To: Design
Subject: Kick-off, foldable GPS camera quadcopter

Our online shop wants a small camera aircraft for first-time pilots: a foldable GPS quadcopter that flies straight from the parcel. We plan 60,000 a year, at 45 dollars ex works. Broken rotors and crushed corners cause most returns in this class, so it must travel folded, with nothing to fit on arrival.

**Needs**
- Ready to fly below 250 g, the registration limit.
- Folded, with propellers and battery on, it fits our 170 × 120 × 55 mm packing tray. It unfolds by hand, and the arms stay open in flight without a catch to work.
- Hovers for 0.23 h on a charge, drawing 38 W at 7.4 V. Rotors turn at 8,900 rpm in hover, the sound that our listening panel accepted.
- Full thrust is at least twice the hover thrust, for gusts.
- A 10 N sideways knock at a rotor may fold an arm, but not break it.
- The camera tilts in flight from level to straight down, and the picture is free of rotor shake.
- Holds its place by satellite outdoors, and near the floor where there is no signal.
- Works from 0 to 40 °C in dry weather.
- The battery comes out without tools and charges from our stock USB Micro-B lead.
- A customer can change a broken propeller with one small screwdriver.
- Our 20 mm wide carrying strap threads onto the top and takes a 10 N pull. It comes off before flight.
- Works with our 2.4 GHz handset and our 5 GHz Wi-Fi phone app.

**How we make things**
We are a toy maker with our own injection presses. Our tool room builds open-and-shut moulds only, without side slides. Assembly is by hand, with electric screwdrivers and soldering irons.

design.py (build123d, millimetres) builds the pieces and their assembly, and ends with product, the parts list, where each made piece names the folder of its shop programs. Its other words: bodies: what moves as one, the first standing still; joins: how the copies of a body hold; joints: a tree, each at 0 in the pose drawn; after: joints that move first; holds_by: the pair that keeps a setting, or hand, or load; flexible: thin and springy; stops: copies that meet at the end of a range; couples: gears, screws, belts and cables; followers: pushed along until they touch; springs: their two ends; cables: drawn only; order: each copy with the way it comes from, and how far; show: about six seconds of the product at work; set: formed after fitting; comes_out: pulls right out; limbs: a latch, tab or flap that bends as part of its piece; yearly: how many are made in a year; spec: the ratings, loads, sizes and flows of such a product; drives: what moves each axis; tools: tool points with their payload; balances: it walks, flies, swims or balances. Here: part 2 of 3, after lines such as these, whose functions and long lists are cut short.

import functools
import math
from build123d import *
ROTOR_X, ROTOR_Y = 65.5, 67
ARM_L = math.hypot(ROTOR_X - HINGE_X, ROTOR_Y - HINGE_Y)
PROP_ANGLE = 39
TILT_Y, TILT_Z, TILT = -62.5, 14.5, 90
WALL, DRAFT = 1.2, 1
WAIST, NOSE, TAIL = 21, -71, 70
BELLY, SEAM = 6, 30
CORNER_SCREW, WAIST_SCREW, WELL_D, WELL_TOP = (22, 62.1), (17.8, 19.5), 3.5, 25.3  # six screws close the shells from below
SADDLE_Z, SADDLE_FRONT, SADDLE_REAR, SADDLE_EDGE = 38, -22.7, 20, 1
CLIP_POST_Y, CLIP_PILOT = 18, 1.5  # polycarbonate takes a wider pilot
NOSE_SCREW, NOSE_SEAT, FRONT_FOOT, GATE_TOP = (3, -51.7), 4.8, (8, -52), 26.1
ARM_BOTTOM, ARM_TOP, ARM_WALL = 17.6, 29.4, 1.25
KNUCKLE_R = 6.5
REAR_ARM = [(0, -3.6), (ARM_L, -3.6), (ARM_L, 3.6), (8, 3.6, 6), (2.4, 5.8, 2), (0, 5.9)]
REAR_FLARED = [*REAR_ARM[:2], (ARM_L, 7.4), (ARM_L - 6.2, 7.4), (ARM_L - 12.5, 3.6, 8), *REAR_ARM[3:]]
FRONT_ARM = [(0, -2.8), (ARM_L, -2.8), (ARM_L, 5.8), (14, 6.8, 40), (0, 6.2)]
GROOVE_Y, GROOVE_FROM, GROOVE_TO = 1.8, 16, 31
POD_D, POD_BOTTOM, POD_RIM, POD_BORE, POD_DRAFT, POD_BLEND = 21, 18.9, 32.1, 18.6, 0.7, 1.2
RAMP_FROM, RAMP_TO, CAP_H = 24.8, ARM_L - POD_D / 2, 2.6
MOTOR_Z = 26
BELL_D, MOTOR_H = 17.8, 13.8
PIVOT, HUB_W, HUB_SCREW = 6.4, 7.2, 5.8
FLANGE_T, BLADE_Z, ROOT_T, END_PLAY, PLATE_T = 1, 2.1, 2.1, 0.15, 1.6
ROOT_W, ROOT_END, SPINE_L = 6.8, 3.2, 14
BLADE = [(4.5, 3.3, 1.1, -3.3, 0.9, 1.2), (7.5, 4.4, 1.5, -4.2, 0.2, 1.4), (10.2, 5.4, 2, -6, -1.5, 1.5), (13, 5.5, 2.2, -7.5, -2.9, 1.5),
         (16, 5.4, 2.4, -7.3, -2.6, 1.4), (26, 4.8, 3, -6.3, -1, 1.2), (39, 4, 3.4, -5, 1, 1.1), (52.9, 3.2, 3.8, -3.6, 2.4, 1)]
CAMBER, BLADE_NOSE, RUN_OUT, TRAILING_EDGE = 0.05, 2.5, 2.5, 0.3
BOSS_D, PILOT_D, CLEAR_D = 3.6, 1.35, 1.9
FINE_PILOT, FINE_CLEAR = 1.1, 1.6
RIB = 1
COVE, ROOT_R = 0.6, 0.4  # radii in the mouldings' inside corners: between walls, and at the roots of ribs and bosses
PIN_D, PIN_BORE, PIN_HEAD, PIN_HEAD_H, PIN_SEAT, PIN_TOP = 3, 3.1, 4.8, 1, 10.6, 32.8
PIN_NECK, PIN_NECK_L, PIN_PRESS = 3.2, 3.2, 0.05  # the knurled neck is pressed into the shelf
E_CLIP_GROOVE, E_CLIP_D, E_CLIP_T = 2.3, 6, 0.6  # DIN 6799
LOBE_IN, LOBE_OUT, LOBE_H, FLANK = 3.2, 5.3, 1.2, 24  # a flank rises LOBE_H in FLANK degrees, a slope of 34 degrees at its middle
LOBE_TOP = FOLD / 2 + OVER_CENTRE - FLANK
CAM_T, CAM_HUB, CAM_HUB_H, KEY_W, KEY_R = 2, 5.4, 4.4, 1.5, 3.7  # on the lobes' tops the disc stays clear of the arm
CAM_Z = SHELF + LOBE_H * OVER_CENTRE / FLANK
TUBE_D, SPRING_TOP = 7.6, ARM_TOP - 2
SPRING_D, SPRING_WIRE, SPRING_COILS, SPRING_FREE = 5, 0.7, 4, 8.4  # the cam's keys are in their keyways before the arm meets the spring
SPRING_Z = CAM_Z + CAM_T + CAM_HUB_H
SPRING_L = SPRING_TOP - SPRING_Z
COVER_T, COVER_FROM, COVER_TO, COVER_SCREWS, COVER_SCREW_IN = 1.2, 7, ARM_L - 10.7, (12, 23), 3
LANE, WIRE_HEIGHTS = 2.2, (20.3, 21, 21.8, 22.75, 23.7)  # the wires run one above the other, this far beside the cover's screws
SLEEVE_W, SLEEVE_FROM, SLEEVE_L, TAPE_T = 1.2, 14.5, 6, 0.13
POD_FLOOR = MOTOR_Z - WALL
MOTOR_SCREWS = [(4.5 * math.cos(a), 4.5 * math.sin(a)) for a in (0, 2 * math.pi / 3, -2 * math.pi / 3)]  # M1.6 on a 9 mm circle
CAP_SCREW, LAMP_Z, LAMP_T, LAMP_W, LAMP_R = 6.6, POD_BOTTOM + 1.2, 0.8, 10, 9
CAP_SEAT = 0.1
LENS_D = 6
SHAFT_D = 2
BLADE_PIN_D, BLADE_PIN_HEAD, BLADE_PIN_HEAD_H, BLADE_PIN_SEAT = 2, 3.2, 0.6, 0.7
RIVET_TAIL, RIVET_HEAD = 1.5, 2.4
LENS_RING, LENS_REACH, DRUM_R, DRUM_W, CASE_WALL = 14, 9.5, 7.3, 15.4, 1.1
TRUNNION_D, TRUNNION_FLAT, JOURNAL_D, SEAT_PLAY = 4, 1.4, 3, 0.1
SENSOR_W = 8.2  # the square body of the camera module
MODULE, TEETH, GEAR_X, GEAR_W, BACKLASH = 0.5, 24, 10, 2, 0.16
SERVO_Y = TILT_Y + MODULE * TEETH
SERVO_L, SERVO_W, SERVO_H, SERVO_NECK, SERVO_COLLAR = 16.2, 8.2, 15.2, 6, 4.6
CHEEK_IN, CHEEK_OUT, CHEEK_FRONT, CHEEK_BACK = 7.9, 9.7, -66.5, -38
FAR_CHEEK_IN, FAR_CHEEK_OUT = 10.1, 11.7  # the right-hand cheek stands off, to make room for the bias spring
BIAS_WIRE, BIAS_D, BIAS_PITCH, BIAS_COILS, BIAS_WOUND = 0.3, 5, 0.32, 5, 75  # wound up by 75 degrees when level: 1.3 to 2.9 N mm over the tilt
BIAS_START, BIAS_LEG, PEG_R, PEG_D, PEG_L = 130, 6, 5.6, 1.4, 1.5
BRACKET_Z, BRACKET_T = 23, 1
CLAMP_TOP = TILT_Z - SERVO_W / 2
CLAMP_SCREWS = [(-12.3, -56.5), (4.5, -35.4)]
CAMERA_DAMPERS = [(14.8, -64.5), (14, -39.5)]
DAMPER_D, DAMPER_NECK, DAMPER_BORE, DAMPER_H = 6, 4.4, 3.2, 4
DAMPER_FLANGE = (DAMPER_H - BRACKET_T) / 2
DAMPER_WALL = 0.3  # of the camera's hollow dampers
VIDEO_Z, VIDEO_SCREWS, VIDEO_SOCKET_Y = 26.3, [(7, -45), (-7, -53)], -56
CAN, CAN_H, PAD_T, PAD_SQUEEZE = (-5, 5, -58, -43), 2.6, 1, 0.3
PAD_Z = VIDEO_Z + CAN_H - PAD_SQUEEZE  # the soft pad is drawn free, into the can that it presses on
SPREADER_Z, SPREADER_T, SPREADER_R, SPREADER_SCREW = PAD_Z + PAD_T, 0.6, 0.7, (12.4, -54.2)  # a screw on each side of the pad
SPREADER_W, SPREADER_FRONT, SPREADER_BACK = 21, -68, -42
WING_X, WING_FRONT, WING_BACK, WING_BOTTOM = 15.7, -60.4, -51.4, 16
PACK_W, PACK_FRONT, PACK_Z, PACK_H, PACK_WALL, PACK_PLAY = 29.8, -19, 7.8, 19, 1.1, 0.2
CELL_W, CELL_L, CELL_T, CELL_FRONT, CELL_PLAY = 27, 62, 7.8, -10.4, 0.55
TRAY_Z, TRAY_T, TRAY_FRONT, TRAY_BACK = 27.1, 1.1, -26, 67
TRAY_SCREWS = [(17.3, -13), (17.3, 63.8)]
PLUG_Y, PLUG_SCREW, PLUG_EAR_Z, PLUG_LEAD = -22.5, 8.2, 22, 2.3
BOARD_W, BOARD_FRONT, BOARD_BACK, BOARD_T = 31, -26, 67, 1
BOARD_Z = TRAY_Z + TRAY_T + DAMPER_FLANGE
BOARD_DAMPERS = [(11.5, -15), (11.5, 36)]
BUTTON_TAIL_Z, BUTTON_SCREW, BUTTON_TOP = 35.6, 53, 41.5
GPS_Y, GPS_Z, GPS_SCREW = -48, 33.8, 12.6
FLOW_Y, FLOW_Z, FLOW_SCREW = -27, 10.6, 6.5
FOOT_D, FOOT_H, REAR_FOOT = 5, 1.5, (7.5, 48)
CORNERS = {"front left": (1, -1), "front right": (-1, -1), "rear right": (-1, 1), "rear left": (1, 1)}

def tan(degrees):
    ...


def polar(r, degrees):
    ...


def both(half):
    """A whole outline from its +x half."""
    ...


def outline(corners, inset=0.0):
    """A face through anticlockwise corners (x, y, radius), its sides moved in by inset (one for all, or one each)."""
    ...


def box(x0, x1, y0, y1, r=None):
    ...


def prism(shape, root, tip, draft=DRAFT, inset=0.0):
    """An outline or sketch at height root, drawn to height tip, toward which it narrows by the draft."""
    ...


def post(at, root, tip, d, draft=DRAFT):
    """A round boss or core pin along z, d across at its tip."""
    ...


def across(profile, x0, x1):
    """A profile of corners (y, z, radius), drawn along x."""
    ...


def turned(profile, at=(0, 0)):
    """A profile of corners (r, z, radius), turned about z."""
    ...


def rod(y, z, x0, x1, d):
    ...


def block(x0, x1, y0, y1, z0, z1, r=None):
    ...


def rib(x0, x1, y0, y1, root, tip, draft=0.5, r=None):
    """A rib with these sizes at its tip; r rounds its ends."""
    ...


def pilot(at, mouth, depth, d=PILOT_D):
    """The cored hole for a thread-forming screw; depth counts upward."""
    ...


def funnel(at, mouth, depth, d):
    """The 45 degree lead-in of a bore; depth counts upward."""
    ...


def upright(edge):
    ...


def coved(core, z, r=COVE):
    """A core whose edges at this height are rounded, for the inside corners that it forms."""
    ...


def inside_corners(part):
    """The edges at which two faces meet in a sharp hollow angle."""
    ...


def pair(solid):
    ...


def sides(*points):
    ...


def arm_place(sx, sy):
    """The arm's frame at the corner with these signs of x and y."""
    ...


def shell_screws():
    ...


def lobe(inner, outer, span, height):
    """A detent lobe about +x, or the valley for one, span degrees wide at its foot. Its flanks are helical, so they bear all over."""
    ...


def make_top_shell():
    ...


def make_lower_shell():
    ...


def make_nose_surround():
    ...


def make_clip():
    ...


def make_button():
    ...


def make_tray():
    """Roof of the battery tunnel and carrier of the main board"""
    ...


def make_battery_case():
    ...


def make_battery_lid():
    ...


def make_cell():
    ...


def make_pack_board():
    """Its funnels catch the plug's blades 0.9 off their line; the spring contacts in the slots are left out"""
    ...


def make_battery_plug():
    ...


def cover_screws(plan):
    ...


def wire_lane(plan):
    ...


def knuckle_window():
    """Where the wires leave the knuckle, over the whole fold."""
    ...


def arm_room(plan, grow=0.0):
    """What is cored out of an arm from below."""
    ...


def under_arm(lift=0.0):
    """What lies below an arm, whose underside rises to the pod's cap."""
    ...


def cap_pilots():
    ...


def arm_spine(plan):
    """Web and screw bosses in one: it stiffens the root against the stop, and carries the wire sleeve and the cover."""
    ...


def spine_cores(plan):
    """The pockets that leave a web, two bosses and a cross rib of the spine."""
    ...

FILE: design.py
def arm(plan, skin, hand, grooved):
    pod, ceiling, pod_radius = (ARM_L, 0), ARM_TOP - WALL, lambda z: POD_D / 2 - (z - POD_BOTTOM) * tan(POD_DRAFT)
    with BuildPart() as part:
        add(prism(skin, ARM_BOTTOM, ARM_TOP))
        fillet([e for e in part.edges().group_by(Axis.Z)[-1] if e.bounding_box().size.X > 0.1], 0.7)
        add(turned([(0, ARM_BOTTOM - 1), (pod_radius(ARM_BOTTOM - 1), ARM_BOTTOM - 1), (pod_radius(POD_RIM), POD_RIM, 0.4), (0, POD_RIM)], pod))
        fillet([e for e in part.edges(Select.NEW) if e.bounding_box().max.Z > POD_BOTTOM], POD_BLEND)
        add(post((0, 0), ARM_BOTTOM, ARM_TOP, 2 * KNUCKLE_R - 2 * (ARM_TOP - ARM_BOTTOM) * tan(DRAFT)))
        add([coved(post(pod, POD_RIM, MOTOR_Z, POD_BORE, POD_DRAFT), MOTOR_Z), arm_room(plan), knuckle_window(), under_arm()], mode=Mode.SUBTRACT)
        if grooved:
            add(block(GROOVE_FROM, GROOVE_TO, GROOVE_Y - 0.5, GROOVE_Y + 0.5, ARM_TOP - 0.3, ARM_TOP, 0.4), mode=Mode.SUBTRACT)
        # Spring tube with the cam's keyways, bosses and the motor's holes
        tube = post((0, 0), ceiling + 0.3, ARM_BOTTOM, TUBE_D - 0.1, 0.5)
        keyways = rib(-KEY_R - 1.2, KEY_R + 1.2, -KEY_W / 2 - 1.1, KEY_W / 2 + 1.1, ceiling + 0.3, ARM_BOTTOM, r=1)
        tie = Rot(0, 0, -25) * rib(TUBE_D / 2 - 1, KNUCKLE_R - 0.7, -1.1, 1.1, ceiling + 0.3, ARM_BOTTOM)  # from the tube to the knuckle's wall
        add([tube, keyways, tie, arm_spine(plan)])
        fillet([e for e in part.edges(Select.NEW) if ARM_BOTTOM + 2 < e.center().Z < ceiling + 0.1], ROOT_R)
        add(spine_cores(plan), mode=Mode.SUBTRACT)
        add([post((0, 0), ARM_BOTTOM, SPRING_TOP, CAM_HUB + 0.02, 0.5), post((0, 0), SPRING_TOP, ARM_TOP, PIN_BORE, 0)], mode=Mode.SUBTRACT)
        add([funnel((0, 0), ARM_BOTTOM, 0.3, CAM_HUB + 0.1), funnel((0, 0), SPRING_TOP, 0.2, PIN_BORE)], mode=Mode.SUBTRACT)
        add(prism(box(-KEY_R - 0.2, KEY_R + 0.2, -KEY_W / 2 - 0.06, KEY_W / 2 + 0.06), ARM_BOTTOM, SPRING_TOP, 0.5), mode=Mode.SUBTRACT)
        add([pilot(at, ARM_BOTTOM + COVER_T, 5, FINE_PILOT) for at in cover_screws(plan)], mode=Mode.SUBTRACT)
        for side in (1, -1):
            add(post((ARM_L, side * CAP_SCREW), POD_FLOOR, LAMP_Z + LAMP_T, BOSS_D - 0.2))
            add(rib(ARM_L - 1.1, ARM_L + 1.1, *sorted((side * CAP_SCREW, side * (POD_BORE / 2 + 0.3))), POD_FLOOR, LAMP_Z + LAMP_T))
        add(cap_pilots(), mode=Mode.SUBTRACT)
        with BuildSketch(Plane.XY.offset(POD_FLOOR)):
            with Locations(pod):
                Circle(2.4)
                with Locations(*MOTOR_SCREWS):
                    Circle(0.9)
                with Locations((-6.6, 0)):
                    RectangleRounded(4, 4, 0.8)
        extrude(amount=WALL, mode=Mode.SUBTRACT)
        if hand < 0:
            mirror(about=Plane.XZ, mode=Mode.REPLACE)
    return part.part


def make_front_left_arm():
    return arm(FRONT_ARM, FRONT_ARM, 1, True)


def make_front_right_arm():
    return arm(FRONT_ARM, FRONT_ARM, -1, True)


def make_rear_right_arm():
    return arm(REAR_ARM, REAR_FLARED, 1, False)


def make_rear_left_arm():
    return arm(REAR_ARM, REAR_FLARED, -1, False)


def arm_cover(plan, hand):
    """Closes the arm's wire channel from below"""
    with BuildPart() as cover:
        add(prism(plan, ARM_BOTTOM, POD_BOTTOM + COVER_T, 0, ARM_WALL + 0.12))
        add(block(COVER_FROM, COVER_TO, -9, 9, ARM_BOTTOM, ARM_TOP) & under_arm(COVER_T), mode=Mode.INTERSECT)
        add(under_arm(), mode=Mode.SUBTRACT)
        with Locations(Plane.XY.offset(ARM_BOTTOM).rotated((180, 0, 0))), Locations(*[(x, -y) for x, y in cover_screws(plan)]):
            CounterSinkHole(FINE_CLEAR / 2, 1.3, counter_sink_angle=90)
        if hand < 0:
            mirror(about=Plane.XZ, mode=Mode.REPLACE)
    return cover.part


def make_front_left_cover():
    return arm_cover(FRONT_ARM, 1)


def make_front_right_cover():
    return arm_cover(FRONT_ARM, -1)


def make_rear_right_cover():
    return arm_cover(REAR_ARM, 1)


def make_rear_left_cover():
    return arm_cover(REAR_ARM, -1)


def make_wire_sleeve():
    """One turn of tape keeps an arm's five wires flat, one above the other."""
    low, high = WIRE_HEIGHTS[0] - 0.7, WIRE_HEIGHTS[-1] + 0.7
    with BuildPart() as sleeve:
        with BuildSketch(Plane.YZ), Locations((0, (low + high) / 2)):
            RectangleRounded(SLEEVE_W, high - low, 0.3)
            RectangleRounded(SLEEVE_W - 2 * TAPE_T, high - low - 2 * TAPE_T, 0.3 - TAPE_T, mode=Mode.SUBTRACT)
        extrude(amount=SLEEVE_L)
    return sleeve.part


def make_hinge_cam():
    """A face cam whose two humps ride over the shelf's lobes, greased on flanks and keys. Only its rim is seen."""
    key, key_top = (-KEY_R, KEY_R, -KEY_W / 2 + 0.03, KEY_W / 2 - 0.03), CAM_T + CAM_HUB_H - 0.9
    with BuildPart() as cam:
        add(post((0, 0), CAM_T, 0, 2 * KNUCKLE_R - 0.1))
        add(post((0, 0), CAM_T, CAM_T + CAM_HUB_H, CAM_HUB - 0.1, 0.5))
        chamfer(cam.edges().group_by(Axis.Z)[-1], 0.25)
        add([rib(*key, CAM_T, key_top), prism(box(*key), key_top, key_top + 0.6, 25)])
        add([Rot(0, 0, way) * lobe(LOBE_IN - 0.2, LOBE_OUT + 0.2, 180 - LOBE_TOP, LOBE_H) for way in (90, -90)], mode=Mode.SUBTRACT)
        add([post((0, 0), 0, CAM_T + CAM_HUB_H, PIN_BORE, 0), funnel((0, 0), 0, 0.3, PIN_BORE)], mode=Mode.SUBTRACT)
    return cam.part


def make_hinge_spring():
    with BuildPart() as spring:
        with BuildSketch():
            Circle(SPRING_D / 2)
            Circle(SPRING_D / 2 - SPRING_WIRE, mode=Mode.SUBTRACT)
        extrude(amount=SPRING_L)
    return spring.part


PIN_L = PIN_TOP - PIN_SEAT
PIN_GROOVE = (ARM_TOP - PIN_SEAT - 0.05, ARM_TOP - PIN_SEAT + E_CLIP_T)


def hinge_pin_profile():
    return [(0, -PIN_HEAD_H), (PIN_HEAD / 2 - 0.3, -PIN_HEAD_H), (PIN_HEAD / 2, 0.3 - PIN_HEAD_H), (PIN_HEAD / 2, 0), (PIN_NECK / 2, 0),
            (PIN_NECK / 2, PIN_NECK_L - 0.3), (PIN_D / 2, PIN_NECK_L), (PIN_D / 2, PIN_L - 0.7), (PIN_D / 2 - 0.4, PIN_L), (0, PIN_L)]


def make_hinge_pin():
    """It stands fast in the lower shell and guides cam, spring and arm on."""
    with BuildPart() as pin:
        add(turned(hinge_pin_profile()))
        add(turned(box(E_CLIP_GROOVE / 2, PIN_D, *PIN_GROOVE)), mode=Mode.SUBTRACT)
    return pin.part


def cap_room():
    rise = LAMP_Z - POD_BOTTOM
    return turned([(0, WALL - CAP_H), (6.9, WALL - CAP_H, 2), (POD_BORE / 2 - 1.1, -0.4, 1), (POD_BORE / 2 - 1.05, rise), (0, rise)])


def cap_counterbores():
    return [post((0, y), -CAP_H, CAP_SEAT, 3.35) for y in (CAP_SCREW, -CAP_SCREW)]


def make_pod_cap():
    r, rise, spigot = POD_D / 2 - 0.2, LAMP_Z - POD_BOTTOM, POD_BORE
    with BuildPart() as cap:
        add(turned([(0, -CAP_H), (r - 2.5, -CAP_H, 3.2), (r - 0.02, -0.7, 1), (r, 0), (0, 0)]))
        add(post((0, 0), 0, rise, spigot - 0.1))  # spigot, bosses and lamp window
        chamfer(cap.edges().group_by(Axis.Z)[-1], 0.25)
        add(cap_room(), mode=Mode.SUBTRACT)
        for y in (CAP_SCREW, -CAP_SCREW):
            add(post((0, y), 0.8 - CAP_H, rise, 5.3) & turned([(0, 0.8 - CAP_H), (7.2, 0.8 - CAP_H), (spigot / 2 - 0.4, -0.4), (spigot / 2 - 0.4, rise), (0, rise)]))
            add(post((0, y), 0, rise, CLEAR_D, 0), mode=Mode.SUBTRACT)
        add([*cap_counterbores(), post((0, 0), -CAP_H, WALL - CAP_H, LENS_D + 0.1, 0)], mode=Mode.SUBTRACT)
    return cap.part


def make_lamp_lens():
    with BuildPart() as lens:
        add(turned([(0, 0), (LENS_D / 2, 0), (LENS_D / 2, WALL), (LENS_D / 2 + 0.8, WALL), (LENS_D / 2 + 0.8, WALL + 1), (2, WALL + 1), (1.8, 1.4), (0, 1.4)]))
    return lens.part


def make_lamp_board():
    """Its parts face down in the pod"""
    with BuildPart() as board:
        with BuildSketch():
            Circle(LAMP_R)
            Rectangle(LAMP_W, 2 * LAMP_R, mode=Mode.INTERSECT)
            with Locations((0, CAP_SCREW), (0, -CAP_SCREW)):
                Circle(CLEAR_D / 2, mode=Mode.SUBTRACT)
        extrude(amount=LAMP_T)
    return board.part


# Motor, a bought 1306 outrunner of 9 teeth and 12 poles
STATOR_D, STACK_Z, STACK_H, TUBE_TOP, RING_Z, RING_TOP = 13.4, 3.9, 6, 10.5, 2.8, 11
RING_T, COIL_END = 1, 0.9  # the steel ring behind the magnets; the coils' ends stand out of the stack
BEARING_D, BEARING_H = 5, 2.5


def make_motor_base():
    with BuildPart() as base:
        add(turned([(BEARING_D / 2, 0), (7.5, 0), (7.5, 2.2), (3, 2.2), (3, TUBE_TOP), (BEARING_D / 2, TUBE_TOP), (BEARING_D / 2, TUBE_TOP - BEARING_H),
            (2.1, TUBE_TOP - BEARING_H),
                    (2.1, BEARING_H + 0.2), (BEARING_D / 2, BEARING_H + 0.2)]))
        with BuildSketch():
            with Locations(*MOTOR_SCREWS):
                Circle(0.8)
            with PolarLocations(7, 3, 60):  # the leads leave through the notch that faces the arm
                Circle(2.8)
        extrude(amount=2.2, mode=Mode.SUBTRACT)
    return base.part


def make_motor_stator():
    with BuildPart() as stator:
        with BuildSketch(Plane.XY.offset(STACK_Z)):
            Circle(STATOR_D / 2)
            Circle(STATOR_D / 2 - 0.5, mode=Mode.SUBTRACT)
            with PolarLocations(STATOR_D / 2, 9, 20):
                Rectangle(2, 1, mode=Mode.SUBTRACT)
            with PolarLocations(4.9, 9):
                Rectangle(3, 1.2)
            Circle(3.8)
            Circle(3, mode=Mode.SUBTRACT)
        extrude(amount=STACK_H)
    return stator.part


def make_motor_winding():
    with BuildPart() as coils:
        with Locations((0, 0, STACK_Z + STACK_H / 2)), PolarLocations(4.95, 9):
            Box(2.1, 2.6, STACK_H + 2 * COIL_END)
        fillet([e for e in coils.edges() if abs(e.length - 2.1) < 1e-3], 0.8)
        with Locations((0, 0, STACK_Z + STACK_H / 2)), PolarLocations(4.95, 9):
            Box(2.2, 1.2, STACK_H, mode=Mode.SUBTRACT)
        add(turned([(3.6, STACK_Z - 1.2), (4.4, STACK_Z - 1.2), (4.4, STACK_Z - 0.5), (3.6, STACK_Z - 0.5)]))  # star point and crossovers
    return coils.part


def make_motor_bearing():
    with BuildPart() as bearing:
        r = SHAFT_D / 2 + 0.02
        add(turned([(r, 0), (1.4, 0), (1.4, 0.15), (2.1, 0.15), (2.1, 0), (BEARING_D / 2, 0), (BEARING_D / 2, BEARING_H), (2.1, BEARING_H), (2.1, BEARING_H - 0.15),
            (1.4, BEARING_H - 0.15), (1.4, BEARING_H), (r, BEARING_H)]))
    return bearing.part


def make_motor_bell():
    r = BELL_D / 2
    with BuildPart() as bell:
        add(turned([(r - RING_T, RING_Z), (r, RING_Z), (r, RING_TOP - 0.1), (r - 0.15, RING_TOP), (r, RING_TOP + 0.1), (r, MOTOR_H - 1.6), (r - 0.9, MOTOR_H),
            (SHAFT_D / 2, MOTOR_H), (SHAFT_D / 2, TUBE_TOP + 0.05),
                    (1.4, TUBE_TOP + 0.05), (2.4, MOTOR_H - 2.3), (r - RING_T, MOTOR_H - 2.3)]))
        with BuildSketch(Plane.XY.offset(MOTOR_H)):
            with Locations((0, HUB_SCREW), (0, -HUB_SCREW)):
                Circle(0.8)
            with PolarLocations(5.9, 4, 45):  # cooling windows
                SlotOverall(4.6, 2.8, 90)
        extrude(amount=-2.3, mode=Mode.SUBTRACT)
    return bell.part


def make_motor_magnets():
    outer = BELL_D / 2 - RING_T
    with BuildPart() as magnets:
        with BuildSketch(Plane.XY.offset(STACK_Z - 0.3)):
            Circle(outer)
            Circle(STATOR_D / 2 + 0.2, mode=Mode.SUBTRACT)
            with PolarLocations(outer - 1.2, 12):  # twelve magnets, drawn as one notched ring
                Rectangle(2, 0.6, mode=Mode.SUBTRACT)
        extrude(amount=STACK_H + 0.6)
    return magnets.part


def make_motor_shaft():
    r, top = SHAFT_D / 2, MOTOR_H + BLADE_Z + ROOT_T + PLATE_T - 0.4
    with BuildPart() as shaft:
        add(turned([(0, -0.8), (r, -0.8), (r, -0.3), (0.75, -0.3), (0.75, 0.15), (r, 0.15), (r, top - 0.2), (r - 0.2, top), (0, top)]))
    return shaft.part


def make_motor_clip():
    with BuildPart() as clip:
        with BuildSketch():
            Circle(2)
            Circle(0.75, mode=Mode.SUBTRACT)
            Rectangle(3, 1.3, align=(Align.MIN, Align.CENTER), mode=Mode.SUBTRACT)
        extrude(amount=0.4)
    return clip.part


# Propellers
PLATE_Z = BLADE_Z + ROOT_T + END_PLAY / 2


def pin_head_rooms():
    return [post((x, 0), 0, BLADE_PIN_SEAT, BLADE_PIN_HEAD + 0.2, 0) for x in (PIVOT, -PIVOT)]


def make_hub_base():
    shelf = BLADE_Z - END_PLAY / 2
    with BuildPart() as hub:
        add(prism([(12, 0, 3), (0, HUB_SCREW + 2.9, 2.2), (-12, 0, 3), (0, -HUB_SCREW - 2.9, 2.2)], 0, FLANGE_T, 0))
        with BuildSketch():
            SlotCenterToCenter(2 * PIVOT, HUB_W)
        extrude(amount=shelf)
        with BuildSketch(Plane.XY.offset(shelf)):  # the outer ribs stop the blades
            Rectangle(5, HUB_W - 1.2)
            with GridLocations(2.35, 0, 3, 1):
                Rectangle(0.9, HUB_W)
        extrude(amount=PLATE_Z - shelf, taper=0.5)
        add(post((0, 0), 0, PLATE_Z, SHAFT_D + 0.1, 0), mode=Mode.SUBTRACT)
        add([post((0, y), 0, FLANGE_T, 1.8, 0) for y in (HUB_SCREW, -HUB_SCREW)], mode=Mode.SUBTRACT)
        add([*pin_head_rooms(), *[post((x, 0), 0, shelf, BLADE_PIN_D + 0.08, 0) for x in (PIVOT, -PIVOT)]], mode=Mode.SUBTRACT)
    return hub.part


def make_hub_plate():
    with BuildPart() as plate:
        with BuildSketch():
            SlotCenterToCenter(2 * PIVOT, HUB_W)
        extrude(amount=PLATE_T)
        fillet(plate.edges().group_by(Axis.Z)[-1], 0.4)
        with Locations((PIVOT, 0, PLATE_T), (-PIVOT, 0, PLATE_T)):
            CounterSinkHole(RIVET_TAIL / 2 + 0.04, RIVET_HEAD / 2 + 0.1, counter_sink_angle=90)
        with Locations((0, 0, PLATE_T)):
            Hole(SHAFT_D / 2 + 0.08)
    return plate.part


def blade_pin_profile(tail):
    """A shoulder rivet: the shoulder sets the blade's end play. tail: its corners (r, z) above the shoulder."""
    r, head, shoulder = BLADE_PIN_D / 2, BLADE_PIN_HEAD / 2, PLATE_Z - BLADE_PIN_SEAT
    return [(0, -BLADE_PIN_HEAD_H), (head - 0.2, -BLADE_PIN_HEAD_H), (head, 0.2 - BLADE_PIN_HEAD_H), (head, 0), (r, 0), (r, shoulder),
            (RIVET_TAIL / 2, shoulder), *[(x, shoulder + z) for x, z in tail]]


def make_blade_pin():
    """Its tail is spun over into the hub plate's countersink."""
    top = PLATE_T - 0.1
    with BuildPart() as pin:
        add(turned(blade_pin_profile([(RIVET_TAIL / 2, top - (RIVET_HEAD - RIVET_TAIL) / 2), (RIVET_HEAD / 2, top), (0, top)])))
    return pin.part


def mean_point(row, u):
    """The point of a station's mean line at this share of its chord."""
    x, lead_y, lead_z, trail_y, trail_z, _ = row
    chord = lead_y - trail_y
    return Vector(x, lead_y - chord * u, lead_z + (trail_z - lead_z) * u + 4 * CAMBER * chord * u * (1 - u))


def aerofoil(row):
    """A cambered section with an elliptical nose; it runs out on a parabola to the trailing edge."""
    steps, chord, points = [k / 8 for k in range(-8, 9)], row[1] - row[3], []
    for s in steps:
        u = (math.sin(math.pi * s / 2) ** 2 + s * s) / 2
        nose, tail = max(1 - u * chord / BLADE_NOSE, 0), max(1 - (1 - u) * chord / RUN_OUT, 0)
        thickness = row[-1] * math.sqrt(1 - nose ** 2) - (row[-1] - TRAILING_EDGE) * tail ** 2
        points.append(mean_point(row, u) + Vector(0, 0, math.copysign(thickness, s) / 2))
    skin = Edge.make_spline(points, parameters=steps)
    return Wire([skin, Edge.make_line(skin @ 1, skin @ 0)])


def blade(hand):
    sections, tip = [aerofoil(row) for row in BLADE], BLADE[-1][0]
    with BuildPart() as part:
        add([Solid.make_loft(sections[:4]), Solid.make_loft(sections[3:])])
        add(prism([(0, -12), (tip - 6, -12), (tip - 6, -4.6), (tip - 0.6, -3.7, 1.5), (tip - 0.05, 3.35, 1), (tip - 6, 3.9), (tip - 6, 12), (0, 12)], -5, 5, 0),
            mode=Mode.INTERSECT)
        with BuildSketch():
            with Locations(((SPINE_L - ROOT_W / 2) / 2, 0)):
                SlotOverall(SPINE_L + ROOT_W / 2, ROOT_W)
            Circle(BLADE_PIN_D / 2 + 0.1, mode=Mode.SUBTRACT)
            add(outline(box(-ROOT_W, -ROOT_END, -ROOT_W, ROOT_W)), mode=Mode.SUBTRACT)  # flat for the gate
        extrude(amount=ROOT_T)
        if hand < 0:
            mirror(about=Plane.XZ, mode=Mode.REPLACE)
    return part.part


def make_blade_ccw():
    return blade(1)


def make_blade_cw():
    return blade(-1)


# Camera: z is the line of sight, x the tilt axis


def drum(wall, side):
    """The front (side 1) or back half of the camera's drum."""
    with BuildPart() as half:
        add(rod(0, 0, -DRUM_W, DRUM_W, 2 * (DRUM_R - wall)))
        add(prism(box(-DRUM_W / 2, DRUM_W / 2, -10, 10), 0, side * 8, inset=wall), mode=Mode.INTERSECT)
    return half.part


def camera_room(wall=CASE_WALL):
    return [drum(wall, 1), post((0, 0), 0, LENS_REACH - 1.3, LENS_RING - 2 * wall, 0.6)]


def lens_bore():
    return post((0, 0), 4, LENS_REACH - 1, 7.8, 0.5)


def make_camera_front():
    inner = DRUM_W / 2 - CASE_WALL
    with BuildPart() as case:
        add(turned([(0, 0), (LENS_RING / 2 + 0.1, 0), (LENS_RING / 2, LENS_REACH, 0.8), (4.9, LENS_REACH), (4.05, LENS_REACH - 1), (0, LENS_REACH - 1)]))
        add(drum(0, 1))
        add(camera_room(), mode=Mode.SUBTRACT)
        add(post((0, 0), LENS_REACH - 1.3, 4, 9.7, 0.5))  # lens seat and trunnions
        for y in (2.4, -2.4):  # ribs beside the module's square body set the horizon
            web = rib(SENSOR_W / 2 + 0.05, DRUM_W / 2, y - CASE_WALL / 2, y + CASE_WALL / 2, LENS_REACH - 1.3, 1.3)
            add([solid for room in camera_room(CASE_WALL / 2) for solid in pair(web & room)])
        add(lens_bore(), mode=Mode.SUBTRACT)
        add([rod(0, 0, inner, GEAR_X + GEAR_W, TRUNNION_D), rod(0, 0, 0.1 - FAR_CHEEK_IN, -inner, TRUNNION_D), rod(0, 0, -FAR_CHEEK_OUT - 0.2, -inner, JOURNAL_D)])
        add(rod(-PEG_R, 0, -DRUM_W / 2 - PEG_L, -inner - 0.3, PEG_D) - block(-DRUM_W / 2 - 0.05, 0, -DRUM_R, 0, -PEG_D, 0))  # the bias spring's peg
        chamfer(case.edges().group_by(Axis.X)[-1], 0.3)
        add(block(GEAR_X, GEAR_X + GEAR_W, -3, 3, TRUNNION_FLAT, 3), mode=Mode.SUBTRACT)
    return case.part


def cable_notch():
    """The flat cable's way out. It is glued on the rounded lip, and leaves along the drum's tangent."""
    return across([(5.4, 1), (5.4, -1.9), (6.5, -1.9, 0.8), (7.2, -4), (9, -4), (9, 1)], -3.3, 3.3)


def make_camera_back():
    inner = DRUM_W / 2 - CASE_WALL
    with BuildPart() as case:
        add(drum(0, -1))
        add([drum(CASE_WALL, -1), rod(0, 0, -DRUM_W, DRUM_W, TRUNNION_D + 0.1)], mode=Mode.SUBTRACT)
        add(cable_notch(), mode=Mode.SUBTRACT)
        for y in (4, -4):  # ribs whose ends locate it in the front half
            add(pair(rib(inner - 1.1, inner + 0.5, y - RIB / 2, y + RIB / 2, -6, 0) & drum(CASE_WALL / 2, -1)))
            add(pair(rib(inner - 1.05, inner - 0.08, y - RIB / 2 + 0.02, y + RIB / 2 - 0.02, 0, 1)))
    return case.part


def make_camera_module():
    with BuildPart() as module:
        add(turned([(0, 4), (3.86, 4), (3.86, LENS_REACH - 1.1), (2.2, LENS_REACH - 1.1), (2, LENS_REACH - 1.4), (1, LENS_REACH - 1.1), (0, LENS_REACH - 1)]))
        add([block(-SENSOR_W / 2, SENSOR_W / 2, -SENSOR_W / 2, SENSOR_W / 2, 1, 4, 1.2), block(-4.6, 4.6, -4.6, 4.6, 0.2, 1, 1.5)])
    return module.part


def d_shaft(d):
    """The section of trunnion and servo shaft; the flat faces +x."""
    with BuildSketch() as section:
        Circle(d / 2)
        with Locations((TRUNNION_FLAT - (TRUNNION_D - d) / 2, 0)):
            Rectangle(d, d, align=(Align.MIN, Align.CENTER), mode=Mode.SUBTRACT)
    return section.sketch


def tilt_gear(bore):
    """An involute spur gear of 20 degrees"""
    pitch = MODULE * TEETH / 2
    base, root, top = pitch * math.cos(math.radians(20)), pitch - 1.25 * MODULE, pitch + MODULE
    involute = lambda r: math.degrees(math.sqrt((r / base) ** 2 - 1) - math.acos(base / r))
    half = math.degrees((math.pi * MODULE - BACKLASH) / 4 / pitch) + involute(pitch)
    edges = []
    for k in range(TEETH):
        mid, step = k * 360 / TEETH, 360 / TEETH
        up, down = ([polar(r, mid + s * (half - involute(r))) for r in (base, pitch, top)] for s in (-1, 1))
        edges += [Edge.make_line(polar(root, mid - half), up[0]), Edge.make_three_point_arc(*up), Edge.make_line(up[2], down[2]), Edge.make_three_point_arc(*down[::-1]),
                  Edge.make_line(down[0], polar(root, mid + half)), Edge.make_line(polar(root, mid + half), polar(root, mid + step - half))]
    with BuildPart() as gear:
        extrude(Face(Wire(edges)), GEAR_W, (0, 0, 1))
        extrude(d_shaft(bore), GEAR_W, (0, 0, 1), mode=Mode.SUBTRACT)
    return gear.part


def make_camera_gear():
    return tilt_gear(TRUNNION_D + 0.1)


def make_servo_gear():
    return tilt_gear(TRUNNION_D + 0.1)


def make_servo_case():
    """x is its shaft"""
    with BuildPart() as case:
        add(across(box(-SERVO_W / 2, SERVO_L - SERVO_W / 2, -SERVO_W / 2, SERVO_W / 2, 0.6), -SERVO_H / 2, SERVO_H / 2))
        add(rod(0, 0, SERVO_H / 2, CHEEK_OUT, SERVO_NECK))
        add(rod(0, 0, SERVO_H / 2 - 3, GEAR_X, SERVO_COLLAR + 0.1), mode=Mode.SUBTRACT)
    return case.part


def make_servo_shaft():
    """Along z, with the gear's seat at z = 0"""
    with BuildPart() as shaft:
        add(post((0, 0), 0, SERVO_H / 2 - 2.95 - GEAR_X, SERVO_COLLAR, 0))
        extrude(d_shaft(TRUNNION_D), GEAR_W - 0.2)
        add(post((0, 0), GEAR_W, -2.8, PILOT_D, 0), mode=Mode.SUBTRACT)
    return shaft.part


def bias_spring_path():
    """About z, with x aft and y up: the fixed leg's length and the angle at which the other leg leaves the coil to lie on the peg."""
    reach = (BRACKET_Z - TILT_Z - BIAS_WIRE / 2 - polar(BIAS_D / 2, BIAS_START)[1]) / polar(1, BIAS_START - 90)[1]
    return reach, 180 + math.degrees(math.asin((BIAS_D + BIAS_WIRE + PEG_D) / 2 / PEG_R))


BIAS_REACH, BIAS_END = bias_spring_path()
BIAS_TURN = 360 * BIAS_COILS + BIAS_END - BIAS_START
BIAS_L = BIAS_PITCH * BIAS_TURN / 360
BIAS_LEGS = [(Vector(*polar(BIAS_D / 2, angle), z), Vector(*polar(length, angle + turn)))
             for angle, z, turn, length in ((BIAS_START, 0, -90, BIAS_REACH), (BIAS_END, BIAS_L, 90, BIAS_LEG))]


def make_bias_spring():
    """A torsion spring on the right trunnion. It keeps the gears on one flank and the trunnions on one side of their seats"""
    half = BIAS_WIRE / 2 + 0.01
    with BuildPart() as spring:
        add(turned(box(BIAS_D / 2 - half, BIAS_D / 2 + half, -half, BIAS_L + half)))  # the coils, drawn as a ring
        add([Solid.make_cylinder(BIAS_WIRE / 2, leg.length, Plane(root, z_dir=leg)) for root, leg in BIAS_LEGS])
    return spring.part


def seats():
    return [rod(TILT_Y, TILT_Z, 0, 12, TRUNNION_D + SEAT_PLAY), rod(TILT_Y, TILT_Z, -13, 0, JOURNAL_D + SEAT_PLAY), rod(SERVO_Y, TILT_Z, 0, 12, SERVO_NECK + 0.05)]


def cheeks(root, far_end):
    return [rib(CHEEK_IN, CHEEK_OUT, CHEEK_FRONT, CHEEK_BACK, root, TILT_Z), rib(-CHEEK_OUT, -CHEEK_IN, SERVO_Y - SERVO_W / 2 + 0.2, CHEEK_BACK, root, TILT_Z),
            rib(-FAR_CHEEK_OUT, -FAR_CHEEK_IN, CHEEK_FRONT, far_end, root, TILT_Z)]

def make_camera_bracket():
    """Hangs on four dampers and carries camera, servo, video module and GPS module"""
    top = BRACKET_Z + BRACKET_T
    with BuildPart() as bracket:
        with BuildSketch(Plane.XY.offset(BRACKET_Z)):
            add(outline(box(-14.6, 14.6, -68, -33, 2)))
            with Locations(*sides(*CAMERA_DAMPERS)):
                Circle(3.6)
                Circle(DAMPER_NECK / 2, mode=Mode.SUBTRACT)
            with Locations(*sides((GPS_SCREW, GPS_Y))):
                Circle(2.4)
            add(outline(box(-4, 4, -62, -42.5, 1)), mode=Mode.SUBTRACT)  # for the flat cable's loop, and air to the video module
            add(outline(box(-4.2, 2, -39.4, -35, 1)), mode=Mode.SUBTRACT)  # for the servo's plug
        extrude(amount=BRACKET_T)
        add(cheeks(BRACKET_Z, CLAMP_SCREWS[0][1]))
        add(rib(-CHEEK_IN - 0.2, CHEEK_IN + 0.2, -41.5, -41.5 + RIB, BRACKET_Z, TILT_Z + SERVO_W / 2 + 0.05))
        add([post(at, BRACKET_Z, CLAMP_TOP, BOSS_D - 0.2, 0.5) for at in CLAMP_SCREWS])
        add([post(at, top, VIDEO_Z, BOSS_D) for at in VIDEO_SCREWS])
        stands = ((sides(SPREADER_SCREW), SPREADER_Z, 5), (sides((GPS_SCREW, GPS_Y)), GPS_Z, 6))
        add([post(at, top, z, BOSS_D - 0.3, 0.5) for places, z, _ in stands for at in places])
        fillet([e for e in inside_corners(bracket.part) if upright(e) or e.center().Z > BRACKET_Z - 0.1], ROOT_R)
        add([pilot(at, z, -depth, FINE_PILOT) for places, z, depth in stands for at in places], mode=Mode.SUBTRACT)
        add([*seats(), *[pilot(at, CLAMP_TOP, 6) for at in CLAMP_SCREWS], *[post(at, VIDEO_Z, BRACKET_Z, FINE_PILOT, 0) for at in VIDEO_SCREWS]], mode=Mode.SUBTRACT)
    return bracket.part


def make_camera_clamp():
    """Closes the seats of camera and servo from below"""
    under = CLAMP_TOP - 1.1
    with BuildPart() as clamp:
        with BuildSketch(Plane.XY.offset(under)):
            add(outline(box(-CHEEK_OUT - 0.1, CHEEK_OUT + 0.1, CHEEK_FRONT - 0.1, CHEEK_BACK + 1.5)))
            add(outline(box(-FAR_CHEEK_OUT - 0.1, 0, CHEEK_FRONT - 0.1, SERVO_Y + 3)))
            add(outline(box(0.1 - FAR_CHEEK_IN, CHEEK_IN - 0.1, -70, SERVO_Y - SERVO_W / 2)), mode=Mode.SUBTRACT)
            with Locations(*CLAMP_SCREWS):
                Circle(2.75)
        extrude(amount=CLAMP_TOP - under)
        add(cheeks(CLAMP_TOP, CLAMP_SCREWS[0][1] - 2.1))
        add([post(at, CLAMP_TOP, CLAMP_TOP + 1.5, 5.4, 0) for at in CLAMP_SCREWS])  # sockets that locate the bracket
        add([*seats(), *[post(at, CLAMP_TOP + 1.5, CLAMP_TOP, BOSS_D - 0.1, 2) for at in CLAMP_SCREWS], *[post(at, under, CLAMP_TOP, CLEAR_D, 0) for at in CLAMP_SCREWS]],
            mode=Mode.SUBTRACT)
    return clamp.part


def make_heat_spreader():
    """Presses the thermal pad on the video module's can."""
    top, inner = SPREADER_Z + SPREADER_T, WING_X - SPREADER_T
    with BuildPart() as spreader:
        with BuildSketch(Plane.XZ.offset(-SPREADER_BACK)):
            add(outline(both([(WING_X, WING_BOTTOM), (WING_X, top, SPREADER_R + SPREADER_T)])))
            add(outline(both([(inner, WING_BOTTOM), (inner, SPREADER_Z, SPREADER_R)])), mode=Mode.SUBTRACT)
        extrude(amount=SPREADER_BACK - SPREADER_FRONT)
        side = SPREADER_W / 2
        plan = [(side, SPREADER_FRONT, SPREADER_R), (side, WING_FRONT, SPREADER_R), (WING_X + 1, WING_FRONT), (WING_X + 1, WING_BACK), (side, WING_BACK, SPREADER_R),
            (side, SPREADER_BACK, SPREADER_R)]
        add(prism(both(plan), WING_BOTTOM, top, 0), mode=Mode.INTERSECT)
        fillet(spreader.edges().filter_by(Axis.X).group_by(Axis.Z)[0], SPREADER_R)
        add([post(at, SPREADER_Z, top, FINE_CLEAR, 0) for at in sides(SPREADER_SCREW)], mode=Mode.SUBTRACT)
    return spreader.part


def make_thermal_pad():
    with BuildPart() as pad:
        add(block(*CAN, 0, PAD_T))
    return pad.part


# Boards and bought modules


def make_main_board():
    with BuildPart() as board:
        with BuildSketch():
            add(outline(box(-BOARD_W / 2, BOARD_W / 2, BOARD_FRONT, BOARD_BACK, 1)))
            with Locations(*sides(*BOARD_DAMPERS)):
                Circle(DAMPER_NECK / 2, mode=Mode.SUBTRACT)
        extrude(amount=BOARD_T)
    return board.part


def module_board(corners, screws):
    with BuildPart() as board:
        add(prism(corners, 0, 0.8, 0))
        add([post(at, 0, 0.8, FINE_CLEAR, 0) for at in screws], mode=Mode.SUBTRACT)
    return board.part


def make_video_module():
    with BuildPart() as module:
        add(module_board(box(-10.5, 10.5, -60, -36, 1), VIDEO_SCREWS))
        add([block(*CAN, 0.8, CAN_H), block(-3.6, 3.6, VIDEO_SOCKET_Y - 3, VIDEO_SOCKET_Y, -1.1, 0)])  # shield can, camera socket
        add([block(-9.5, -2.5, -40, -36, 0.8, 3), block(-3.5, 1.5, -39, -36, -2, 0), block(4, 10, -39, -36, 0.8, 2)])  # sockets: main board, servo, flow camera
    return module.part


def make_gps_module():
    """Its compass lies at the front edge, 26 from the battery leads."""
    with BuildPart() as module:
        add(module_board(box(-15, 15, -10, 10, 2), sides((GPS_SCREW, 0))))
        add([block(-9, 9, -9, 9, 0.8, 4.8, 1.5), block(-8, 8, -6, 4, -1.6, 0), block(4, 12, 6, 10, -2.4, 0)])  # 18 x 18 x 4 patch, shield can, socket
        add(block(-1, 1, -9.8, -7.8, -0.9, 0))  # compass
    return module.part


def make_flow_camera():
    with BuildPart() as module:
        add(module_board(box(-9, 9, -4.5, 4.5, 1), sides((FLOW_SCREW, 0))))
        add([block(-3.3, 3.3, -3.3, 3.3, -2.4, 0), post((0, 0), -2.4, BELLY + 0.3 - FLOW_Z, 5.4, 0), block(-3, 3, -2, 2, 0.8, 2.8)])
    return module.part


def make_antenna():
    with BuildPart() as antenna:
        Box(20, 6, 0.4, align=(Align.CENTER, Align.CENTER, Align.MIN))
    return antenna.part


# Standard parts


def make_damper():
    r, neck, out, f = DAMPER_BORE / 2 + 0.03, DAMPER_NECK / 2, DAMPER_D / 2, DAMPER_FLANGE
    with BuildPart() as damper:
        add(turned([(r, 0), (out, 0, 0.4), (out, f), (neck, f), (neck, DAMPER_H - f), (out, DAMPER_H - f), (out, DAMPER_H, 0.4), (r, DAMPER_H)]))
    return damper.part


def make_camera_damper():
    """Two thin bellows, one on each side of the bracket. At 0.8 N/mm each, four of them hold the 23 g unit at 60 Hz, well under the rotors' 148."""
    neck, out, f, t = DAMPER_NECK / 2, DAMPER_D / 2, DAMPER_FLANGE, DAMPER_WALL
    bore, top = DAMPER_BORE / 2 + 0.03, DAMPER_H
    outside = [(bore, 0), (out, 0, 0.6), (out, f, 0.3), (neck, f), (neck, top - f), (out, top - f, 0.3), (out, top, 0.6), (bore, top)]
    inside = [(bore, top - t), (out - t, top - t, 0.3), (out - t, top - f + t), (neck - t, top - f + t), (neck - t, f - t), (out - t, f - t), (out - t, t, 0.3), (bore, t)]
    with BuildPart() as damper:
        add(turned([*outside, *inside]))
    return damper.part


def screw(d, length, head, point):
    """head: its corners from the shank round to the axis; a cross recess is sunk in it."""
    with BuildPart() as part:
        add(turned([(0, -length), (d / 2 - point[0], -length), (d / 2, point[1] - length), *head]))
        with BuildSketch(Plane.XY.offset(head[-1][1])):
            Rectangle(d, d / 4)
            Rectangle(d / 4, d)
        extrude(amount=-0.45, mode=Mode.SUBTRACT)
    return part.part


def make_long_screw():
    return screw(1.7, 6, [(0.85, 0), (1.6, 0), (1.6, 0.8), (1.1, 1.4), (0, 1.4)], (0.7, 1.36))


def make_short_screw():
    return screw(1.4, 4, [(0.7, 0), (1.35, 0), (1.35, 0.65), (0.95, 1.15), (0, 1.15)], (0.55, 1.12))


def make_damper_screw():
    return screw(1.7, 4, [(0.85, 0), (2.5, 0), (2.5, 0.4), (1.5, 0.4), (1.2, 1.2), (0, 1.2)], (0.5, 0.8))


def make_cover_screw():
    return screw(1.4, 5, [(0.7, -0.6), (1.3, 0), (0, 0)], (0.4, 0.8))


def make_machine_screw():
    return screw(1.6, 3, [(0.8, 0), (1.6, 0), (1.6, 0.6), (1, 1.3), (0, 1.3)], (0.2, 0.2))


def make_e_clip():
    with BuildPart() as clip:
        with BuildSketch():
            Circle(E_CLIP_D / 2)
            Circle(E_CLIP_GROOVE / 2, mode=Mode.SUBTRACT)
            Rectangle(E_CLIP_D, 0.85 * E_CLIP_GROOVE, align=(Align.MAX, Align.CENTER), mode=Mode.SUBTRACT)
        extrude(amount=E_CLIP_T)
    return clip.part


def make_foot():
    with BuildPart() as foot:
        add(turned([(0, -FOOT_H), (FOOT_D / 2 - 0.5, -FOOT_H), (FOOT_D / 2, 0), (0, 0)]))
    return foot.part


# Places
FLIP = Rot(180, 0, 0)
CAMERA = Pos(0, TILT_Y, TILT_Z) * Rot(90, 0, 0)
CAMERA_GEAR = Plane((GEAR_X, TILT_Y, TILT_Z), x_dir=(0, -1, 0), z_dir=(1, 0, 0)).location
SERVO_GEAR = Pos(0, SERVO_Y - TILT_Y, 0) * CAMERA_GEAR * Rot(0, 0, 180 / TEETH)
BIAS = Plane((-DRUM_W / 2 - 0.3 - BIAS_L, TILT_Y, TILT_Z), x_dir=(0, 1, 0), z_dir=(1, 0, 0)).location
ARMS = [arm_place(*c) for c in CORNERS.values()]
HANDS = [-sx * sy for sx, sy in CORNERS.values()]  # 1: folds anticlockwise, and its rotor turns clockwise
PLANS = [FRONT_ARM if sy < 0 else REAR_ARM for _, sy in CORNERS.values()]
PODS = [place * Pos(ARM_L, 0, 0) for place in ARMS]
MOTORS = [pod * Pos(0, 0, MOTOR_Z) for pod in PODS]
BELLS = [Pos(sx * ROTOR_X, sy * ROTOR_Y, MOTOR_Z) * Rot(0, 0, -sx * sy * PROP_ANGLE) for sx, sy in CORNERS.values()]
HUBS = [bell * Pos(0, 0, MOTOR_H) for bell in BELLS]
PIVOTS = [hub * Rot(0, 0, way) * Pos(PIVOT, 0, 0) for hub in HUBS for way in (0, 180)]
DAMPERS = [*[Pos(*at, BRACKET_Z - DAMPER_FLANGE) for at in sides(*CAMERA_DAMPERS)], *[Pos(*at, BOARD_Z - DAMPER_FLANGE) for at in sides(*BOARD_DAMPERS)]]
ANTENNA_Y, ANTENNA_Z = 2, 20
ANTENNAS = [Pos(s * (WAIST - WALL - (SEAM - ANTENNA_Z) * tan(DRAFT)), ANTENNA_Y, ANTENNA_Z) * Rot(0, -s * (90 - DRAFT), 0) * Rot(0, 0, 90) for s in (1, -1)]

if __name__ == "__main__":
    cam, spring, pin, e_clip = make_hinge_cam(), make_hinge_spring(), make_hinge_pin(), make_e_clip()
    cap, lens, lamp, sleeve = make_pod_cap(), make_lamp_lens(), make_lamp_board(), make_wire_sleeve()
    base, stator, winding, bearing = make_motor_base(), make_motor_stator(), make_motor_winding(), make_motor_bearing()
    bell, magnets, shaft, circlip = make_motor_bell(), make_motor_magnets(), make_motor_shaft(), make_motor_clip()
    hub, plate, blade_pin, cw, ccw = make_hub_base(), make_hub_plate(), make_blade_pin(), make_blade_cw(), make_blade_ccw()
    long_screw, short_screw, machine_screw = make_long_screw(), make_short_screw(), make_machine_screw()
    cover_screw, damper_screw = make_cover_screw(), make_damper_screw()
    damper, camera_damper, foot, cell, antenna = make_damper(), make_camera_damper(), make_foot(), make_cell(), make_antenna()
    assembly = Compound(children=[
        Pos() * make_lower_shell(),  # Lower shell-1
        Pos() * make_top_shell(),  # Top shell-1
        Pos() * make_nose_surround(),  # Nose surround-1
        Pos() * make_clip(),  # Top clip-1
        Pos() * make_button(),  # Power button-1
        Pos() * make_tray(),  # Board tray-1
        Pos(0, 0, BOARD_Z) * make_main_board(),  # Main board-1
        Pos() * make_battery_plug(),  # Battery connector-1
        Pos(0, GPS_Y, GPS_Z) * make_gps_module(),  # GPS module-1
        Pos(0, FLOW_Y, FLOW_Z) * make_flow_camera(),  # Flow camera-1
        Pos(0, 0, VIDEO_Z) * make_video_module(),  # Video module-1
        Pos(0, 0, PAD_Z) * make_thermal_pad(),  # Thermal pad-1
        Pos() * make_heat_spreader(),  # Heat spreader-1
        *[place * antenna for place in ANTENNAS],  # Antenna
        Pos() * make_battery_case(),  # Battery case-1
        Pos() * make_battery_lid(),  # Battery lid-1
        Pos() * make_pack_board(),  # Battery protection board-1
        *[Pos(0, CELL_FRONT, PACK_Z + PACK_WALL + k * CELL_T) * cell for k in (0, 1)],  # Cell
        Pos() * make_camera_bracket(),  # Camera bracket-1
        Pos() * make_camera_clamp(),  # Camera clamp-1
        CAMERA * make_camera_front(),  # Camera front-1
        CAMERA * make_camera_back(),  # Camera back-1
        CAMERA * make_camera_module(),  # Camera module-1
        CAMERA_GEAR * make_camera_gear(),  # Camera gear-1
        BIAS * make_bias_spring(),  # Camera bias spring-1
        SERVO_GEAR * make_servo_gear(),  # Servo gear-1
        SERVO_GEAR * make_servo_shaft(),  # Servo output-1
        Pos(0, SERVO_Y, TILT_Z) * make_servo_case(),  # Servo case-1
        ARMS[0] * make_front_left_arm(),  # Front left arm-1
        ARMS[1] * make_front_right_arm(),  # Front right arm-1
        ARMS[2] * make_rear_right_arm(),  # Rear right arm-1
        ARMS[3] * make_rear_left_arm(),  # Rear left arm-1
        ARMS[0] * make_front_left_cover(),  # Front left cover-1
        ARMS[1] * make_front_right_cover(),  # Front right cover-1
        ARMS[2] * make_rear_right_cover(),  # Rear right cover-1
        ARMS[3] * make_rear_left_cover(),  # Rear left cover-1
        *[place * Pos(0, 0, CAM_Z) * cam for place in ARMS],  # Hinge cam
        *[place * Pos(0, 0, SPRING_Z) * spring for place in ARMS],  # Hinge spring
        *[place * Pos(0, 0, PIN_SEAT) * pin for place in ARMS],  # Hinge pin
        *[place * Pos(0, 0, ARM_TOP) * e_clip for place in ARMS],  # Hinge clip
        *[place * Pos(SLEEVE_FROM, hand * wire_lane(plan)) * sleeve for place, hand, plan in zip(ARMS, HANDS, PLANS)],  # Wire sleeve
        *[pod * Pos(0, 0, POD_BOTTOM) * cap for pod in PODS],  # Pod cap
        *[pod * Pos(0, 0, POD_BOTTOM - CAP_H) * lens for pod in PODS],  # Lamp lens
        *[pod * Pos(0, 0, LAMP_Z + LAMP_T) * FLIP * lamp for pod in PODS],  # Lamp board
        *[place * base for place in MOTORS],  # Motor base
        *[place * stator for place in MOTORS],  # Motor stator
        *[place * winding for place in MOTORS],  # Motor winding
        *[place * Pos(0, 0, z) * bearing for place in MOTORS for z in (0.2, TUBE_TOP - BEARING_H)],  # Motor bearing
        *[place * bell for place in BELLS],  # Motor bell
        *[place * magnets for place in BELLS],  # Motor magnets
        *[place * shaft for place in BELLS],  # Motor shaft
        *[place * Pos(0, 0, -0.28) * circlip for place in BELLS],  # Motor circlip
        *[place * hub for place in HUBS],  # Hub base
        *[place * Pos(0, 0, PLATE_Z) * plate for place in HUBS],  # Hub plate
        *[place * Pos(0, 0, BLADE_PIN_SEAT) * blade_pin for place in PIVOTS],  # Blade pin
        *[PIVOTS[k] * Pos(0, 0, BLADE_Z) * cw for k in (0, 1, 4, 5)],  # Propeller blade CW
        *[PIVOTS[k] * Pos(0, 0, BLADE_Z) * ccw for k in (2, 3, 6, 7)],  # Propeller blade CCW
        *[place * camera_damper for place in DAMPERS[:4]],  # Camera damper
        *[place * damper for place in DAMPERS[4:]],  # Damper
        *[Pos(*at, FOOT_H) * foot for at in sides(FRONT_FOOT, REAR_FOOT)],  # Foot
        *[place * Pos(0, 0, DAMPER_H) * damper_screw for place in DAMPERS],  # Damper screw
        *[pod * Pos(*at, POD_FLOOR) * FLIP * machine_screw for pod in PODS for at in MOTOR_SCREWS],  # Motor screw with nylon patch
        *[place * Pos(0, y, FLANGE_T) * machine_screw for place in HUBS for y in (HUB_SCREW, -HUB_SCREW)],  # Hub screw with thread lock
        *[place * Pos(x, hand * y, ARM_BOTTOM) * FLIP * cover_screw for place, hand, plan in zip(ARMS, HANDS, PLANS) for x, y in cover_screws(plan)],  # Cover screw
        *[pod * Pos(0, y, POD_BOTTOM + CAP_SEAT) * FLIP * long_screw for pod in PODS for y in (CAP_SCREW, -CAP_SCREW)],  # Cap screw
        *[Pos(*at, TRAY_Z + TRAY_T) * long_screw for at in sides(*TRAY_SCREWS)],  # Tray screw
        *[Pos(*at, WELL_TOP) * FLIP * long_screw for at in shell_screws()],  # Shell screw
        *[Pos(0, y, SADDLE_Z - WALL) * FLIP * long_screw for y in (CLIP_POST_Y, -CLIP_POST_Y)],  # Clip screw
        *[Pos(*at, CLAMP_TOP - 1.1) * FLIP * long_screw for at in CLAMP_SCREWS],  # Bracket screw
        *[Pos(*at, NOSE_SEAT) * FLIP * short_screw for at in sides(NOSE_SCREW)],  # Nose screw
        *[Pos(*at, FLOW_Z + 0.8) * short_screw for at in sides((FLOW_SCREW, FLOW_Y))],  # Flow camera screw
        *[Pos(*at, VIDEO_Z + 0.8) * short_screw for at in VIDEO_SCREWS],  # Video module screw
        *[Pos(*at, SPREADER_Z + SPREADER_T) * short_screw for at in sides(SPREADER_SCREW)],  # Spreader screw
        *[Pos(*at, GPS_Z + 0.8) * short_screw for at in sides((GPS_SCREW, GPS_Y))],  # GPS screw
        *[Pos(*at, PLUG_EAR_Z) * FLIP * short_screw for at in sides((PLUG_SCREW, PLUG_Y))],  # Connector screw
        Pos(0, BUTTON_SCREW, BUTTON_TAIL_Z) * FLIP * short_screw,  # Button screw-1
        SERVO_GEAR * Pos(0, 0, GEAR_W) * damper_screw,  # Gear screw-1
    ])


def copies(piece, k, each=1):
    """The names of the copies of a piece that belong to corner or group k."""
    return [f"{piece}-{k * each + i + 1}" for i in range(each)]


def spot(place, x=0.0, y=0.0, z=0.0):
    return list((place * Pos(x, y, z)).position)


def way(place, x, y, z):
    return list((place * Pos(x, y, z)).position - place.position)


def moulded(folder, material, finish):
    return {"folder": folder, "material": material, "finish": finish}


def tapped(d, pitch, points, z0, z1):
    return [{"male": False, "d": d, "pitch": pitch, "from": [*at, z0], "to": [*at, z1]} for at in points]


def forming(name, d, pitch, start, length):
    return {"bought": name, "material": "steel", "finish": "blackened steel",
        "threads": [{"male": True, "d": d, "pitch": -pitch, "from": [0, 0, -start], "to": [0, 0, -length]}]}


def locked(lock, finish):
    return {"bought": f"pan head screw M1.6 x 3 to ISO 7045, with {lock}", "material": "steel", "finish": finish,
        "threads": [{"male": True, "d": 1.6, "pitch": 0.35, "from": [0, 0, 0], "to": [0, 0, -3]}]}


def put(names, side=None, travel=30):
    return {"put": names, "from": side, "travel": travel} if side else {"put": names}


def cable(d, colour, *stops):
    return {"d": d, "finish": f"{colour} rubber", "through": [[body, list(at), list(heading)] for body, at, heading in stops]}


UP, DOWN, AFT, FORE, LEFT, RIGHT = [0, 0, 1], [0, 0, -1], [0, 1, 0], [0, -1, 0], [1, 0, 0], [-1, 0, 0]
GREY, DARK, BLACK = "#b4b6b9 plastic", "#4a4b4d plastic", "#222325 plastic"
MOTOR = "brushless outrunner motor 1306, 2700 KV, 7.4 V, 4 A, shaft 2, magnets N38SH"
SERVO = "micro servo 2 g with potentiometer, plastic gears 250:1, 5 V, 0.02 N m"
CORES = ["red", "black", "white", "yellow", "green", "blue"]
NAMES = list(CORNERS)
ARM_COPIES = [f"{name.capitalize()} arm-1" for name in NAMES]
COVER_COPIES = [f"{name.capitalize()} cover-1" for name in NAMES]
BLADE_COPIES = [f"Propeller blade {hand}-{n}" for pair_ in (0, 2) for hand in ("CW", "CCW") for n in (pair_ + 1, pair_ + 2)]
BLADE_JOINTS = [f"{name} blade {ab}" for name in NAMES for ab in "ab"]
STOW_OUT = 20  # folded blades point this far outboard of their arm


def motor_fixed(k):
    return [*copies("Motor base", k), *copies("Motor stator", k), *copies("Motor winding", k), *copies("Motor bearing", k, 2)]


def motor_turning(k):
    return [*copies("Motor bell", k), *copies("Motor magnets", k), *copies("Motor shaft", k), *copies("Motor circlip", k)]


def stowed(k):
    """Rotor and blades of corner k, set for folding: both blades lie back over the arm."""
    hand = HANDS[k]
    turn = math.degrees(math.atan2(*way(ARMS[k], 1, 0, 0)[1::-1])) + hand * (STOW_OUT - 90 - PROP_ANGLE)
    return {f"{NAMES[k]} rotor": round(turn % 360, 1), BLADE_JOINTS[2 * k]: -90 * hand, BLADE_JOINTS[2 * k + 1]: 90 * hand}
